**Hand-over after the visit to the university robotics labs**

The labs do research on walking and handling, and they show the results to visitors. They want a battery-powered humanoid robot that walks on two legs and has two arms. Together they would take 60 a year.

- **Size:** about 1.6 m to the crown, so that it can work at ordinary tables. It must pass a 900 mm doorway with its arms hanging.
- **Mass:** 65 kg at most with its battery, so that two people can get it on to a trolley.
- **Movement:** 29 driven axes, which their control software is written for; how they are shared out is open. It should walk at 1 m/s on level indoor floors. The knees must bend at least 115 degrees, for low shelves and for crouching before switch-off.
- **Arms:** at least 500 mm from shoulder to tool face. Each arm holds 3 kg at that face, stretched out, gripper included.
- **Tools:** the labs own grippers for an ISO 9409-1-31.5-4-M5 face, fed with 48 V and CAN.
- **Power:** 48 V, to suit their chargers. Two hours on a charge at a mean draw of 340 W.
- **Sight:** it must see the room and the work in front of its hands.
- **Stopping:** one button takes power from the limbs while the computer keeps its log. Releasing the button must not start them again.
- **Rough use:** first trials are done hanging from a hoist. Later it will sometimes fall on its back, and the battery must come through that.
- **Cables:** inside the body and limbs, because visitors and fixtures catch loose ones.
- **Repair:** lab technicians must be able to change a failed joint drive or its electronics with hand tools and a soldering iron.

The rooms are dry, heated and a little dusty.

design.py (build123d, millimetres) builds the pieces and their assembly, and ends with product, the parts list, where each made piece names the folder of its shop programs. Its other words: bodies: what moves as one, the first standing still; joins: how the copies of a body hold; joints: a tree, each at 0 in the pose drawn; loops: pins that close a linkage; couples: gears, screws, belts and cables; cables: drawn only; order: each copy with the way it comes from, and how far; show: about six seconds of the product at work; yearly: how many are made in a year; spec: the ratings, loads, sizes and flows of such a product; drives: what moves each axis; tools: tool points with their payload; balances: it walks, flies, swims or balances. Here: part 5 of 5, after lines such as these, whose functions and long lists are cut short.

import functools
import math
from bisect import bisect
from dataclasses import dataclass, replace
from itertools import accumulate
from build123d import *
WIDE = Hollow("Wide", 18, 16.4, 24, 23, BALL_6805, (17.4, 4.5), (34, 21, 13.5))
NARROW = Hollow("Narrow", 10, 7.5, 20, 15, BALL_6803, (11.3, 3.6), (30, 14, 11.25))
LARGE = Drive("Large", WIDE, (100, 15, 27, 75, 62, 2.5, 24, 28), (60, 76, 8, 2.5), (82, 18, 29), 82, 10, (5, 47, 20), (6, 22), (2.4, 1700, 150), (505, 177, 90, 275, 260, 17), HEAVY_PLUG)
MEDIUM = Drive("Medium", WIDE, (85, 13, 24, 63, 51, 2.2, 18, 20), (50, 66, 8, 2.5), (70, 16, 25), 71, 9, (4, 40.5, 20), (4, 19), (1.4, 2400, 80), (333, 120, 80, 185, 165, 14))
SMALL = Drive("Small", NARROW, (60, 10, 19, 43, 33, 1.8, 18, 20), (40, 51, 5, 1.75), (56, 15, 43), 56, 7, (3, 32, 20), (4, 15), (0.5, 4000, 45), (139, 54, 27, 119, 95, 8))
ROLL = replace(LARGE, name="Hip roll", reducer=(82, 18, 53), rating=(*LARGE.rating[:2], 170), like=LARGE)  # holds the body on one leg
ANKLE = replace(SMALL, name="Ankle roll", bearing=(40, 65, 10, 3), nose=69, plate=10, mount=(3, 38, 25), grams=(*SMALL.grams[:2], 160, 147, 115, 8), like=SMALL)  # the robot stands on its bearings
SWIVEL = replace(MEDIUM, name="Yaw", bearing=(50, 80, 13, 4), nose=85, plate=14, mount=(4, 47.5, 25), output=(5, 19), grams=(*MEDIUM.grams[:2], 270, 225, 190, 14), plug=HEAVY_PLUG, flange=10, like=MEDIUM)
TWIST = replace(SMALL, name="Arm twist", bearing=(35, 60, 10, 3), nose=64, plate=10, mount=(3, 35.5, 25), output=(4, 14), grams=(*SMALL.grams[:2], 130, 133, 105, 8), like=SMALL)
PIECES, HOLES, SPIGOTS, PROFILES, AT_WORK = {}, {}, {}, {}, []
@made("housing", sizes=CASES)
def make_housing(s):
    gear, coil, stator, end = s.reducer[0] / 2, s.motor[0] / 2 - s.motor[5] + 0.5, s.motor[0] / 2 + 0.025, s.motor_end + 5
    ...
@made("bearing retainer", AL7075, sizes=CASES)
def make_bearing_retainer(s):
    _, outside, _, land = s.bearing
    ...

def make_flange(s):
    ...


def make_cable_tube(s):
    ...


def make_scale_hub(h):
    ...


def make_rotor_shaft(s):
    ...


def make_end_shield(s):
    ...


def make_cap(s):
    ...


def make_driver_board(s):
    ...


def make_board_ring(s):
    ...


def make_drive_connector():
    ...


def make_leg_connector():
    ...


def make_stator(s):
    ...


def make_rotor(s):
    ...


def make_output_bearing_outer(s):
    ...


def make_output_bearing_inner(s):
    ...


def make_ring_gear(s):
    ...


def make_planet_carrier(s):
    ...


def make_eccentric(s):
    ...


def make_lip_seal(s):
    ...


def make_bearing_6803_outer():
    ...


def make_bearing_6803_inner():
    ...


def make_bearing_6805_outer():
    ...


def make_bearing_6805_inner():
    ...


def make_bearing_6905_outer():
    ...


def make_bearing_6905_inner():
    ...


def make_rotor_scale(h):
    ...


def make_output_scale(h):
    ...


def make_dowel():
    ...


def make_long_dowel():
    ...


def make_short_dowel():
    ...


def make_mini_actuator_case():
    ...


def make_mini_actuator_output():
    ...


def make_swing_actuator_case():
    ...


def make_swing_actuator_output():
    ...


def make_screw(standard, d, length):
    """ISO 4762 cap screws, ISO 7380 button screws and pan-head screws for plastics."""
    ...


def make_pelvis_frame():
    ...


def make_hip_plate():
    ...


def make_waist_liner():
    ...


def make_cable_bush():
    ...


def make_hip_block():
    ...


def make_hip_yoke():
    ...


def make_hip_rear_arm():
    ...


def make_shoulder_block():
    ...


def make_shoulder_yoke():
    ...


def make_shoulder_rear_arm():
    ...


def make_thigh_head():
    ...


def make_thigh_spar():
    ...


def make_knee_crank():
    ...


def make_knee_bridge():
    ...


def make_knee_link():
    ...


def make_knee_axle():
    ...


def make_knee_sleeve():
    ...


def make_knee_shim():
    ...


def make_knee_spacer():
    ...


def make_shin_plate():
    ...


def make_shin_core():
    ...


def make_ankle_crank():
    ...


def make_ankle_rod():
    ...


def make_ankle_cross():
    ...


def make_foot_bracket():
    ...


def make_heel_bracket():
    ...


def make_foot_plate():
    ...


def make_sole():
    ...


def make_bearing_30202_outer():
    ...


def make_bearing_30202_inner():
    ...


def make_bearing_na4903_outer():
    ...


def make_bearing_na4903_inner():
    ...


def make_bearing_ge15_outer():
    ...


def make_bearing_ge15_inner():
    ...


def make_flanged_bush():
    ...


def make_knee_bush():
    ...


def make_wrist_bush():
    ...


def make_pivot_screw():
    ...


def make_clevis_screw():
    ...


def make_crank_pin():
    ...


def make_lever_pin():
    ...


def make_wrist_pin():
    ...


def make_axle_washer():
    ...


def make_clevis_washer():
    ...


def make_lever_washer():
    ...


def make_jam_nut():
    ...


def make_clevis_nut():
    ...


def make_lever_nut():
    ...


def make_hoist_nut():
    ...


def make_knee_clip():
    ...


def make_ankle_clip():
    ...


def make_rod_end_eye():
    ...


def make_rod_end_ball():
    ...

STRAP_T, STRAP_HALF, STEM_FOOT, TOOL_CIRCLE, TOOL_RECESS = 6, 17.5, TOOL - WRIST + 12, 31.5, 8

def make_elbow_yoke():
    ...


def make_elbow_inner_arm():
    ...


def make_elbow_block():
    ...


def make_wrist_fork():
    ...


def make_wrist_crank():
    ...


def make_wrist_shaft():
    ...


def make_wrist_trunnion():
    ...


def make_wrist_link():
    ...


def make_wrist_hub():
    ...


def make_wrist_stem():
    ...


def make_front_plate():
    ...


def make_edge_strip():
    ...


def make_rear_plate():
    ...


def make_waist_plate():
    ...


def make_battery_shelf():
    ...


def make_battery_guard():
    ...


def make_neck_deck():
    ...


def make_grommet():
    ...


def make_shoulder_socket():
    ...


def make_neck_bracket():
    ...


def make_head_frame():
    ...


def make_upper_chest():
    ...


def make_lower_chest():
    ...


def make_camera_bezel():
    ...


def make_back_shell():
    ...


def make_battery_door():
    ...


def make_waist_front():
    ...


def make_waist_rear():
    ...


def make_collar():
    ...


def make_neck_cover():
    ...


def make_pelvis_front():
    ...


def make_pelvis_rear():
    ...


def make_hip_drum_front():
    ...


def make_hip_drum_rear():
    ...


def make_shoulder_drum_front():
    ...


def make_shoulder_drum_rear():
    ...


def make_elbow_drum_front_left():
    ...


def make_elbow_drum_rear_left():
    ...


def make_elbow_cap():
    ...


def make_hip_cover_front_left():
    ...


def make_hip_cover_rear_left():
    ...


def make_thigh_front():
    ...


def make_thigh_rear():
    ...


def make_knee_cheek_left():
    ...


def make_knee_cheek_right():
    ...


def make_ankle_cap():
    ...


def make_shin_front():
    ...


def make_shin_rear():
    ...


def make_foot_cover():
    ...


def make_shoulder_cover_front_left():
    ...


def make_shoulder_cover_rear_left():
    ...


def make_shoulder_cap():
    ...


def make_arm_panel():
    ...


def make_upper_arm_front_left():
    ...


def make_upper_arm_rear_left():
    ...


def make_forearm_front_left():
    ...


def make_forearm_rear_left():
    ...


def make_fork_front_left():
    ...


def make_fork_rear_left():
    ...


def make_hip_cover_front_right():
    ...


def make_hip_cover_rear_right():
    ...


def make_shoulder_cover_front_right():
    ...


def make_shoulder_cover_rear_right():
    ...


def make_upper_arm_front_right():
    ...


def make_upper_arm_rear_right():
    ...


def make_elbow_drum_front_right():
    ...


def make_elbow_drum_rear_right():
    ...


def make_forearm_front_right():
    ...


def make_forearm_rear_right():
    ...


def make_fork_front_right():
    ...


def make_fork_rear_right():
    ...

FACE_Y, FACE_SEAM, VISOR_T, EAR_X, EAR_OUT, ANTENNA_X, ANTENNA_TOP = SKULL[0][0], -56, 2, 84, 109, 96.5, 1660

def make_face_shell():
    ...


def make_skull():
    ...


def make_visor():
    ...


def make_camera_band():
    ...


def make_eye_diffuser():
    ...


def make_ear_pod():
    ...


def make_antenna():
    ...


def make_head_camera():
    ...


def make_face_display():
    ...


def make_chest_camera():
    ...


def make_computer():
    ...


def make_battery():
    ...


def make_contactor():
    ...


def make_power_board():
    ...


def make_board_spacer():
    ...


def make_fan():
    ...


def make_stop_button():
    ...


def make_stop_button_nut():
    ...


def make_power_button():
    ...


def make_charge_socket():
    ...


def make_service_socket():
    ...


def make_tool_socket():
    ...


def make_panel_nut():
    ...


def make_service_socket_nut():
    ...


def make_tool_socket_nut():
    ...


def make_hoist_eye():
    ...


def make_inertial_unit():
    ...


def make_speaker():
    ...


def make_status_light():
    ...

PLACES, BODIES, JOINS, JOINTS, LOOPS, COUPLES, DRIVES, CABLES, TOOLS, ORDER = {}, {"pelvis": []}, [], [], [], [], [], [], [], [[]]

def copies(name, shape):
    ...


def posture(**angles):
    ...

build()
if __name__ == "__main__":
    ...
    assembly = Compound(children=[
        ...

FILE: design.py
        *copies("Ankle roll flange", make_flange(ANKLE)),  # Ankle roll flange
        *copies("Yaw flange", make_flange(SWIVEL)),  # Yaw flange
        *copies("Arm twist flange", make_flange(TWIST)),  # Arm twist flange
        *copies("Large cable tube", make_cable_tube(LARGE)),  # Large cable tube
        *copies("Medium cable tube", make_cable_tube(MEDIUM)),  # Medium cable tube
        *copies("Small cable tube", make_cable_tube(SMALL)),  # Small cable tube
        *copies("Ankle roll cable tube", make_cable_tube(ANKLE)),  # Ankle roll cable tube
        *copies("Yaw cable tube", make_cable_tube(SWIVEL)),  # Yaw cable tube
        *copies("Arm twist cable tube", make_cable_tube(TWIST)),  # Arm twist cable tube
        *copies("Wide scale hub", make_scale_hub(WIDE)),  # Wide scale hub
        *copies("Narrow scale hub", make_scale_hub(NARROW)),  # Narrow scale hub
        *copies("Large rotor shaft", make_rotor_shaft(LARGE)),  # Large rotor shaft
        *copies("Medium rotor shaft", make_rotor_shaft(MEDIUM)),  # Medium rotor shaft
        *copies("Small rotor shaft", make_rotor_shaft(SMALL)),  # Small rotor shaft
        *copies("Large end shield", make_end_shield(LARGE)),  # Large end shield
        *copies("Medium end shield", make_end_shield(MEDIUM)),  # Medium end shield
        *copies("Small end shield", make_end_shield(SMALL)),  # Small end shield
        *copies("Yaw end shield", make_end_shield(SWIVEL)),  # Yaw end shield
        *copies("Large cap", make_cap(LARGE)),  # Large cap
        *copies("Medium cap", make_cap(MEDIUM)),  # Medium cap
        *copies("Small cap", make_cap(SMALL)),  # Small cap
        *copies("Ankle roll cap", make_cap(ANKLE)),  # Ankle roll cap
        *copies("Yaw cap", make_cap(SWIVEL)),  # Yaw cap
        *copies("Arm twist cap", make_cap(TWIST)),  # Arm twist cap
        *copies("Hip roll cap", make_cap(ROLL)),  # Hip roll cap
        *copies("Large driver board", make_driver_board(LARGE)),  # Large driver board
        *copies("Medium driver board", make_driver_board(MEDIUM)),  # Medium driver board
        *copies("Small driver board", make_driver_board(SMALL)),  # Small driver board
        *copies("Yaw driver board", make_driver_board(SWIVEL)),  # Yaw driver board
        *copies("Large board ring", make_board_ring(LARGE)),  # Large board ring
        *copies("Medium board ring", make_board_ring(MEDIUM)),  # Medium board ring
        *copies("Small board ring", make_board_ring(SMALL)),  # Small board ring
        *copies("Drive connector", make_drive_connector()),  # Drive connector
        *copies("Leg connector", make_leg_connector()),  # Leg connector
        *copies("Large stator", make_stator(LARGE)),  # Large stator
        *copies("Medium stator", make_stator(MEDIUM)),  # Medium stator
        *copies("Small stator", make_stator(SMALL)),  # Small stator
        *copies("Large rotor", make_rotor(LARGE)),  # Large rotor
        *copies("Medium rotor", make_rotor(MEDIUM)),  # Medium rotor
        *copies("Small rotor", make_rotor(SMALL)),  # Small rotor
        *copies("Large output bearing outer", make_output_bearing_outer(LARGE)),  # Large output bearing outer
        *copies("Medium output bearing outer", make_output_bearing_outer(MEDIUM)),  # Medium output bearing outer
        *copies("Small output bearing outer", make_output_bearing_outer(SMALL)),  # Small output bearing outer
        *copies("Ankle roll output bearing outer", make_output_bearing_outer(ANKLE)),  # Ankle roll output bearing outer
        *copies("Yaw output bearing outer", make_output_bearing_outer(SWIVEL)),  # Yaw output bearing outer
        *copies("Arm twist output bearing outer", make_output_bearing_outer(TWIST)),  # Arm twist output bearing outer
        *copies("Large output bearing inner", make_output_bearing_inner(LARGE)),  # Large output bearing inner
        *copies("Medium output bearing inner", make_output_bearing_inner(MEDIUM)),  # Medium output bearing inner
        *copies("Small output bearing inner", make_output_bearing_inner(SMALL)),  # Small output bearing inner
        *copies("Ankle roll output bearing inner", make_output_bearing_inner(ANKLE)),  # Ankle roll output bearing inner
        *copies("Yaw output bearing inner", make_output_bearing_inner(SWIVEL)),  # Yaw output bearing inner
        *copies("Arm twist output bearing inner", make_output_bearing_inner(TWIST)),  # Arm twist output bearing inner
        *copies("Large ring gear", make_ring_gear(LARGE)),  # Large ring gear
        *copies("Medium ring gear", make_ring_gear(MEDIUM)),  # Medium ring gear
        *copies("Small ring gear", make_ring_gear(SMALL)),  # Small ring gear
        *copies("Ankle roll ring gear", make_ring_gear(ANKLE)),  # Ankle roll ring gear
        *copies("Yaw ring gear", make_ring_gear(SWIVEL)),  # Yaw ring gear
        *copies("Arm twist ring gear", make_ring_gear(TWIST)),  # Arm twist ring gear
        *copies("Hip roll ring gear", make_ring_gear(ROLL)),  # Hip roll ring gear
        *copies("Large planet carrier", make_planet_carrier(LARGE)),  # Large planet carrier
        *copies("Medium planet carrier", make_planet_carrier(MEDIUM)),  # Medium planet carrier
        *copies("Small planet carrier", make_planet_carrier(SMALL)),  # Small planet carrier
        *copies("Ankle roll planet carrier", make_planet_carrier(ANKLE)),  # Ankle roll planet carrier
        *copies("Yaw planet carrier", make_planet_carrier(SWIVEL)),  # Yaw planet carrier
        *copies("Arm twist planet carrier", make_planet_carrier(TWIST)),  # Arm twist planet carrier
        *copies("Hip roll planet carrier", make_planet_carrier(ROLL)),  # Hip roll planet carrier
        *copies("Large eccentric", make_eccentric(LARGE)),  # Large eccentric
        *copies("Medium eccentric", make_eccentric(MEDIUM)),  # Medium eccentric
        *copies("Small eccentric", make_eccentric(SMALL)),  # Small eccentric
        *copies("Ankle roll eccentric", make_eccentric(ANKLE)),  # Ankle roll eccentric
        *copies("Yaw eccentric", make_eccentric(SWIVEL)),  # Yaw eccentric
        *copies("Arm twist eccentric", make_eccentric(TWIST)),  # Arm twist eccentric
        *copies("Hip roll eccentric", make_eccentric(ROLL)),  # Hip roll eccentric
        *copies("Large lip seal", make_lip_seal(LARGE)),  # Large lip seal
        *copies("Medium lip seal", make_lip_seal(MEDIUM)),  # Medium lip seal
        *copies("Small lip seal", make_lip_seal(SMALL)),  # Small lip seal
        *copies("Ankle roll lip seal", make_lip_seal(ANKLE)),  # Ankle roll lip seal
        *copies("Yaw lip seal", make_lip_seal(SWIVEL)),  # Yaw lip seal
        *copies("Arm twist lip seal", make_lip_seal(TWIST)),  # Arm twist lip seal
        *copies("Bearing 6803 outer", make_bearing_6803_outer()),  # Bearing 6803 outer
        *copies("Bearing 6803 inner", make_bearing_6803_inner()),  # Bearing 6803 inner
        *copies("Bearing 6805 outer", make_bearing_6805_outer()),  # Bearing 6805 outer
        *copies("Bearing 6805 inner", make_bearing_6805_inner()),  # Bearing 6805 inner
        *copies("Bearing 6905 outer", make_bearing_6905_outer()),  # Bearing 6905 outer
        *copies("Bearing 6905 inner", make_bearing_6905_inner()),  # Bearing 6905 inner
        *copies("Wide rotor scale", make_rotor_scale(WIDE)),  # Wide rotor scale
        *copies("Narrow rotor scale", make_rotor_scale(NARROW)),  # Narrow rotor scale
        *copies("Wide output scale", make_output_scale(WIDE)),  # Wide output scale
        *copies("Narrow output scale", make_output_scale(NARROW)),  # Narrow output scale
        *copies("Dowel", make_dowel()),  # Dowel
        *copies("Long dowel", make_long_dowel()),  # Long dowel
        *copies("Short dowel", make_short_dowel()),  # Short dowel
        *copies("Mini actuator case", make_mini_actuator_case()),  # Mini actuator case
        *copies("Mini actuator output", make_mini_actuator_output()),  # Mini actuator output
        *copies("Swing actuator case", make_swing_actuator_case()),  # Swing actuator case
        *copies("Swing actuator output", make_swing_actuator_output()),  # Swing actuator output
        *copies("Pelvis frame", make_pelvis_frame()),  # Pelvis frame
        *copies("Hip plate", make_hip_plate()),  # Hip plate
        *copies("Waist liner", make_waist_liner()),  # Waist liner
        *copies("Cable bush", make_cable_bush()),  # Cable bush
        *copies("Hip block", make_hip_block()),  # Hip block
        *copies("Hip yoke", make_hip_yoke()),  # Hip yoke
        *copies("Hip rear arm", make_hip_rear_arm()),  # Hip rear arm
        *copies("Shoulder block", make_shoulder_block()),  # Shoulder block
        *copies("Shoulder yoke", make_shoulder_yoke()),  # Shoulder yoke
        *copies("Shoulder rear arm", make_shoulder_rear_arm()),  # Shoulder rear arm
        *copies("Thigh head", make_thigh_head()),  # Thigh head
        *copies("Thigh spar", make_thigh_spar()),  # Thigh spar
        *copies("Knee crank", make_knee_crank()),  # Knee crank
        *copies("Knee bridge", make_knee_bridge()),  # Knee bridge
        *copies("Knee link", make_knee_link()),  # Knee link
        *copies("Knee axle", make_knee_axle()),  # Knee axle
        *copies("Knee sleeve", make_knee_sleeve()),  # Knee sleeve
        *copies("Knee shim", make_knee_shim()),  # Knee shim
        *copies("Knee spacer", make_knee_spacer()),  # Knee spacer
        *copies("Shin plate", make_shin_plate()),  # Shin plate
        *copies("Shin core", make_shin_core()),  # Shin core
        *copies("Ankle crank", make_ankle_crank()),  # Ankle crank
        *copies("Ankle rod", make_ankle_rod()),  # Ankle rod
        *copies("Ankle cross", make_ankle_cross()),  # Ankle cross
        *copies("Foot bracket", make_foot_bracket()),  # Foot bracket
        *copies("Heel bracket", make_heel_bracket()),  # Heel bracket
        *copies("Foot plate", make_foot_plate()),  # Foot plate
        *copies("Sole", make_sole()),  # Sole
        *copies("Bearing 30202 outer", make_bearing_30202_outer()),  # Bearing 30202 outer
        *copies("Bearing 30202 inner", make_bearing_30202_inner()),  # Bearing 30202 inner
        *copies("Bearing NA4903 outer", make_bearing_na4903_outer()),  # Bearing NA4903 outer
        *copies("Bearing NA4903 inner", make_bearing_na4903_inner()),  # Bearing NA4903 inner
        *copies("Bearing GE15 outer", make_bearing_ge15_outer()),  # Bearing GE15 outer
        *copies("Bearing GE15 inner", make_bearing_ge15_inner()),  # Bearing GE15 inner
        *copies("Flanged bush", make_flanged_bush()),  # Flanged bush
        *copies("Knee bush", make_knee_bush()),  # Knee bush
        *copies("Wrist bush", make_wrist_bush()),  # Wrist bush
        *copies("Pivot screw", make_pivot_screw()),  # Pivot screw
        *copies("Clevis screw", make_clevis_screw()),  # Clevis screw
        *copies("Clevis washer", make_clevis_washer()),  # Clevis washer
        *copies("Clevis nut", make_clevis_nut()),  # Clevis nut
        *copies("Crank pin", make_crank_pin()),  # Crank pin
        *copies("Lever pin", make_lever_pin()),  # Lever pin
        *copies("Wrist pin", make_wrist_pin()),  # Wrist pin
        *copies("Axle washer", make_axle_washer()),  # Axle washer
        *copies("Jam nut", make_jam_nut()),  # Jam nut
        *copies("Lever nut", make_lever_nut()),  # Lever nut
        *copies("Lever washer", make_lever_washer()),  # Lever washer
        *copies("Hoist nut", make_hoist_nut()),  # Hoist nut
        *copies("Knee clip", make_knee_clip()),  # Knee clip
        *copies("Ankle clip", make_ankle_clip()),  # Ankle clip
        *copies("Rod end eye", make_rod_end_eye()),  # Rod end eye
        *copies("Rod end ball", make_rod_end_ball()),  # Rod end ball
        *copies("Elbow yoke", make_elbow_yoke()),  # Elbow yoke
        *copies("Elbow inner arm", make_elbow_inner_arm()),  # Elbow inner arm
        *copies("Elbow block", make_elbow_block()),  # Elbow block
        *copies("Wrist fork", make_wrist_fork()),  # Wrist fork
        *copies("Wrist crank", make_wrist_crank()),  # Wrist crank
        *copies("Wrist shaft", make_wrist_shaft()),  # Wrist shaft
        *copies("Wrist trunnion", make_wrist_trunnion()),  # Wrist trunnion
        *copies("Wrist link", make_wrist_link()),  # Wrist link
        *copies("Wrist hub", make_wrist_hub()),  # Wrist hub
        *copies("Wrist stem", make_wrist_stem()),  # Wrist stem
        *copies("Front plate", make_front_plate()),  # Front plate
        *copies("Rear plate", make_rear_plate()),  # Rear plate
        *copies("Waist plate", make_waist_plate()),  # Waist plate
        *copies("Battery shelf", make_battery_shelf()),  # Battery shelf
        *copies("Battery guard", make_battery_guard()),  # Battery guard
        *copies("Neck deck", make_neck_deck()),  # Neck deck
        *copies("Grommet", make_grommet()),  # Grommet
        *copies("Edge strip", make_edge_strip()),  # Edge strip
        *copies("Shoulder socket", make_shoulder_socket()),  # Shoulder socket
        *copies("Neck bracket", make_neck_bracket()),  # Neck bracket
        *copies("Head frame", make_head_frame()),  # Head frame
        *copies("Upper chest", make_upper_chest()),  # Upper chest
        *copies("Lower chest", make_lower_chest()),  # Lower chest
        *copies("Camera bezel", make_camera_bezel()),  # Camera bezel
        *copies("Back shell", make_back_shell()),  # Back shell
        *copies("Battery door", make_battery_door()),  # Battery door
        *copies("Waist front", make_waist_front()),  # Waist front
        *copies("Waist rear", make_waist_rear()),  # Waist rear
        *copies("Collar", make_collar()),  # Collar
        *copies("Neck cover", make_neck_cover()),  # Neck cover
        *copies("Pelvis front", make_pelvis_front()),  # Pelvis front
        *copies("Pelvis rear", make_pelvis_rear()),  # Pelvis rear
        *copies("Hip drum front", make_hip_drum_front()),  # Hip drum front
        *copies("Hip drum rear", make_hip_drum_rear()),  # Hip drum rear
        *copies("Shoulder drum front", make_shoulder_drum_front()),  # Shoulder drum front
        *copies("Shoulder drum rear", make_shoulder_drum_rear()),  # Shoulder drum rear
        *copies("Elbow drum front left", make_elbow_drum_front_left()),  # Elbow drum front left
        *copies("Elbow drum rear left", make_elbow_drum_rear_left()),  # Elbow drum rear left
        *copies("Elbow cap", make_elbow_cap()),  # Elbow cap
        *copies("Hip cover front left", make_hip_cover_front_left()),  # Hip cover front left
        *copies("Hip cover rear left", make_hip_cover_rear_left()),  # Hip cover rear left
        *copies("Thigh front", make_thigh_front()),  # Thigh front
        *copies("Thigh rear", make_thigh_rear()),  # Thigh rear
        *copies("Knee cheek left", make_knee_cheek_left()),  # Knee cheek left
        *copies("Knee cheek right", make_knee_cheek_right()),  # Knee cheek right
        *copies("Shin front", make_shin_front()),  # Shin front
        *copies("Shin rear", make_shin_rear()),  # Shin rear
        *copies("Ankle cap", make_ankle_cap()),  # Ankle cap
        *copies("Foot cover", make_foot_cover()),  # Foot cover
        *copies("Shoulder cover front left", make_shoulder_cover_front_left()),  # Shoulder cover front left
        *copies("Shoulder cover rear left", make_shoulder_cover_rear_left()),  # Shoulder cover rear left
        *copies("Shoulder cap", make_shoulder_cap()),  # Shoulder cap
        *copies("Arm panel", make_arm_panel()),  # Arm panel
        *copies("Upper arm front left", make_upper_arm_front_left()),  # Upper arm front left
        *copies("Upper arm rear left", make_upper_arm_rear_left()),  # Upper arm rear left
        *copies("Forearm front left", make_forearm_front_left()),  # Forearm front left
        *copies("Forearm rear left", make_forearm_rear_left()),  # Forearm rear left
        *copies("Fork front left", make_fork_front_left()),  # Fork front left
        *copies("Fork rear left", make_fork_rear_left()),  # Fork rear left
        *copies("Hip cover front right", make_hip_cover_front_right()),  # Hip cover front right
        *copies("Hip cover rear right", make_hip_cover_rear_right()),  # Hip cover rear right
        *copies("Shoulder cover front right", make_shoulder_cover_front_right()),  # Shoulder cover front right
        *copies("Shoulder cover rear right", make_shoulder_cover_rear_right()),  # Shoulder cover rear right
        *copies("Upper arm front right", make_upper_arm_front_right()),  # Upper arm front right
        *copies("Upper arm rear right", make_upper_arm_rear_right()),  # Upper arm rear right
        *copies("Elbow drum front right", make_elbow_drum_front_right()),  # Elbow drum front right
        *copies("Elbow drum rear right", make_elbow_drum_rear_right()),  # Elbow drum rear right
        *copies("Forearm front right", make_forearm_front_right()),  # Forearm front right
        *copies("Forearm rear right", make_forearm_rear_right()),  # Forearm rear right
        *copies("Fork front right", make_fork_front_right()),  # Fork front right
        *copies("Fork rear right", make_fork_rear_right()),  # Fork rear right
        *copies("Face", make_face_shell()),  # Face
        *copies("Skull", make_skull()),  # Skull
        *copies("Visor", make_visor()),  # Visor
        *copies("Camera band", make_camera_band()),  # Camera band
        *copies("Eye diffuser", make_eye_diffuser()),  # Eye diffuser
        *copies("Ear pod", make_ear_pod()),  # Ear pod
        *copies("Antenna", make_antenna()),  # Antenna
        *copies("Head camera", make_head_camera()),  # Head camera
        *copies("Face display", make_face_display()),  # Face display
        *copies("Chest camera", make_chest_camera()),  # Chest camera
        *copies("Computer", make_computer()),  # Computer
        *copies("Battery", make_battery()),  # Battery
        *copies("Contactor", make_contactor()),  # Contactor
        *copies("Power board", make_power_board()),  # Power board
        *copies("Board spacer", make_board_spacer()),  # Board spacer
        *copies("Fan", make_fan()),  # Fan
        *copies("Stop button", make_stop_button()),  # Stop button
        *copies("Stop button nut", make_stop_button_nut()),  # Stop button nut
        *copies("Power button", make_power_button()),  # Power button
        *copies("Charge socket", make_charge_socket()),  # Charge socket
        *copies("Service socket", make_service_socket()),  # Service socket
        *copies("Tool socket", make_tool_socket()),  # Tool socket
        *copies("Panel nut", make_panel_nut()),  # Panel nut
        *copies("Service socket nut", make_service_socket_nut()),  # Service socket nut
        *copies("Tool socket nut", make_tool_socket_nut()),  # Tool socket nut
        *copies("Hoist eye", make_hoist_eye()),  # Hoist eye
        *copies("Inertial unit", make_inertial_unit()),  # Inertial unit
        *copies("Speaker", make_speaker()),  # Speaker
        *copies("Status light", make_status_light()),  # Status light
        *copies("Cap screw M2.5x12", make_screw("ISO4762", 2.5, 12)),  # Cap screw M2.5x12
        *copies("Cap screw M3x8", make_screw("ISO4762", 3, 8)),  # Cap screw M3x8
        *copies("Cap screw M3x10", make_screw("ISO4762", 3, 10)),  # Cap screw M3x10
        *copies("Cap screw M3x12", make_screw("ISO4762", 3, 12)),  # Cap screw M3x12
        *copies("Cap screw M3x20", make_screw("ISO4762", 3, 20)),  # Cap screw M3x20
        *copies("Cap screw M3x25", make_screw("ISO4762", 3, 25)),  # Cap screw M3x25
        *copies("Cap screw M4x12", make_screw("ISO4762", 4, 12)),  # Cap screw M4x12
        *copies("Cap screw M4x16", make_screw("ISO4762", 4, 16)),  # Cap screw M4x16
        *copies("Cap screw M4x20", make_screw("ISO4762", 4, 20)),  # Cap screw M4x20
        *copies("Cap screw M4x25", make_screw("ISO4762", 4, 25)),  # Cap screw M4x25
        *copies("Cap screw M5x16", make_screw("ISO4762", 5, 16)),  # Cap screw M5x16
        *copies("Cap screw M5x20", make_screw("ISO4762", 5, 20)),  # Cap screw M5x20
        *copies("Cap screw M5x30", make_screw("ISO4762", 5, 30)),  # Cap screw M5x30
        *copies("Cap screw M5x45", make_screw("ISO4762", 5, 45)),  # Cap screw M5x45
        *copies("Cap screw M5x50", make_screw("ISO4762", 5, 50)),  # Cap screw M5x50
        *copies("Cap screw M6x20", make_screw("ISO4762", 6, 20)),  # Cap screw M6x20
        *copies("Cap screw M6x25", make_screw("ISO4762", 6, 25)),  # Cap screw M6x25
        *copies("Cap screw M8x30", make_screw("ISO4762", 8, 30)),  # Cap screw M8x30
        *copies("Button screw M3x8", make_screw("ISO7380", 3, 8)),  # Button screw M3x8
        *copies("Button screw M4x8", make_screw("ISO7380", 4, 8)),  # Button screw M4x8
        *copies("Button screw M4x10", make_screw("ISO7380", 4, 10)),  # Button screw M4x10
        *copies("Button screw M4x12", make_screw("ISO7380", 4, 12)),  # Button screw M4x12
        *copies("Button screw M5x12", make_screw("ISO7380", 5, 12)),  # Button screw M5x12
        *copies("Button screw M5x16", make_screw("ISO7380", 5, 16)),  # Button screw M5x16
        *copies("Button screw M8x16", make_screw("ISO7380", 8, 16)),  # Button screw M8x16
        *copies("Shell screw 2.9x9.5", make_screw("TAPPING", 2.9, 9.5)),  # Shell screw 2.9x9.5
        *copies("Shell screw 2.9x13", make_screw("TAPPING", 2.9, 13)),  # Shell screw 2.9x13
        *copies("Shell screw 2.9x19", make_screw("TAPPING", 2.9, 19)),  # Shell screw 2.9x19
    ])

product = {
    "name": "Bipedal humanoid robot",
    "yearly": 60,
    "pieces": PIECES,
    "bodies": BODIES,
    "joins": JOINS,
    "joints": JOINTS,
    "loops": LOOPS,
    "couples": COUPLES,
    "drives": DRIVES,
    "tools": TOOLS,
    "balances": True,
    # Supply rails
    #   48 V battery, 15 Ah, 40 A steady and 80 A for two seconds; the power button in the back switches the pack, and the socket beside it charges it (54.6 V, 7 A)
    #   48 V drives: two 6 mm2 leads (4.5 mm), the contactor in the plus lead, an XT90 inlet, the power board's slow 60 A cartridge fuse and its MOSFET switch; then a fuse for each chain
    #     The stop button has two channels: one holds the contactor's coil, the other the MOSFETs. The computer reads the mirror contact and the rail, and tries each at start-up.
    #     Its run line lies in series with the second channel. It drops when the contactor opens, and rises on command, no sooner than 3 s after that has closed, so the rail comes up on its ramp.
    #   48 V standing, from the pack's own lead or the main fuse, through a diode each and a 3 A fuse: the coil (3 W) and three converters on the power board
    #     12 V 3 A: computer (30 W); 12 V 0.5 A: fans (3 W) and status lights
    #     5 V 3 A, through the computer's ports: head camera, chest camera, face display, speaker amplifier and inertial unit, 10 W in all
    # Each motor, its thermistor and its two encoders have the driver board in the drive's cap (the bought actuators their own driver).
    # No drive has a brake: when the stop button is pressed the robot sinks, so it is tried on a hoist.
    # One cable a chain carries 48 V and CAN from plug to plug, through the hollow drives; a 120 ohm plug in the last socket ends the bus:
    #   leg, 6 mm (2 x 2.5 mm2 PTFE, a CAN pair and jacket) with XT60 contacts (30 A, 60 A peak): hip pitch, hip roll, hip yaw, knee;
    #     then 4 mm (2 x 1 mm2, fine-stranded for flexing) on to the XT30 contacts (15 A, 30 A peak) of ankle pitch and ankle roll, whose drivers take no more than that together
    #     A large drive draws 11 A at its rated torque and full speed, and 25 A at its peak: hip pitch and knee 22 and 50 A.
    #   arm, 3.5 mm (2 x 0.75 mm2): shoulder pitch, shoulder roll, arm twist, elbow, and 3 mm (2 x 0.5 mm2) on to forearm twist, wrist, wrist swing and the tool socket (2 A)
    #   waist, 3.5 mm; neck, 3 mm: neck yaw, neck pitch
    # The controller sums each chain's current and holds it under its fuse: the mean to three quarters of the rating, a peak to two seconds in any twenty
    #   robot 40 A, peak 80, on 60 A slow (133 %: it holds for 60 s at least); leg 22 A, peak 60, on 30 A slow (200 %: 4 s at least)
    #   arm and waist 10 A, peak 20, on 15 A (133 %); neck 3 A, peak 5, on 5 A
    # Leads: stop button, contactor and both fans to the power board; 12 V and 5 V, and the five buses with the run line and the speaker's pair, from there to the computer;
    #   chest camera, head bundle, inertial unit and service socket to the computer; speaker and lights by the four-core pelvis lead
    # Both fans blow out through the louvres in the back; air comes in round the shoulders and the waist.
    # A cable is drawn as one strand, whatever its cores, and the plugs on the power board and the bought units are not drawn
    "cables": CABLES,
    "order": ORDER[0],
    "show": [
        {"move": {"neck yaw": 35, "neck pitch": 12, "left hip pitch": 55, "left knee": 85, "left ankle pitch": 30, "left hip yaw": 10, "left shoulder pitch": -25, "right shoulder pitch": 35, **posture(elbow=35)}, "seconds": 1},
        {"move": {"neck yaw": -35, "left hip pitch": 0, "left knee": 0, "left ankle pitch": 0, "left hip yaw": 0, "right hip pitch": 55, "right knee": 85, "right ankle pitch": -25, "right ankle roll": 12, "right hip roll": 12,
                  "left shoulder pitch": 35, "right shoulder pitch": -25}, "seconds": 1.2},
        {"move": {"neck yaw": 0, "neck pitch": 20, **posture(hip_pitch=0, hip_roll=0, knee=0, ankle_pitch=0, ankle_roll=0, shoulder_pitch=40, elbow=60, forearm_twist=70, wrist=30, wrist_swing=15)}, "seconds": 1.1},
        {"move": {"waist": 50, "neck pitch": -10, **posture(shoulder_pitch=70, elbow=30, wrist=-30, wrist_swing=0)}, "seconds": 1},
        {"move": {"waist": 0, "right shoulder pitch": 10, "right elbow": 10, "left shoulder pitch": 10, "left shoulder roll": 75, "left arm twist": 80, "left elbow": 100, "left wrist swing": -18}, "seconds": 1},
        {"move": {"neck pitch": 0, **posture(shoulder_pitch=0, shoulder_roll=0, arm_twist=0, elbow=0, forearm_twist=0, wrist=0, wrist_swing=0)}, "seconds": 1},
    ],
    "spec": {"grams": 50000, "size": [None, None, ANTENNA_TOP], "volts": 48, "watts": 340, "run_hours": 2,
             "mates": [[tool["on"], f"PCD {TOOL_CIRCLE}"] for tool in TOOLS]},
}
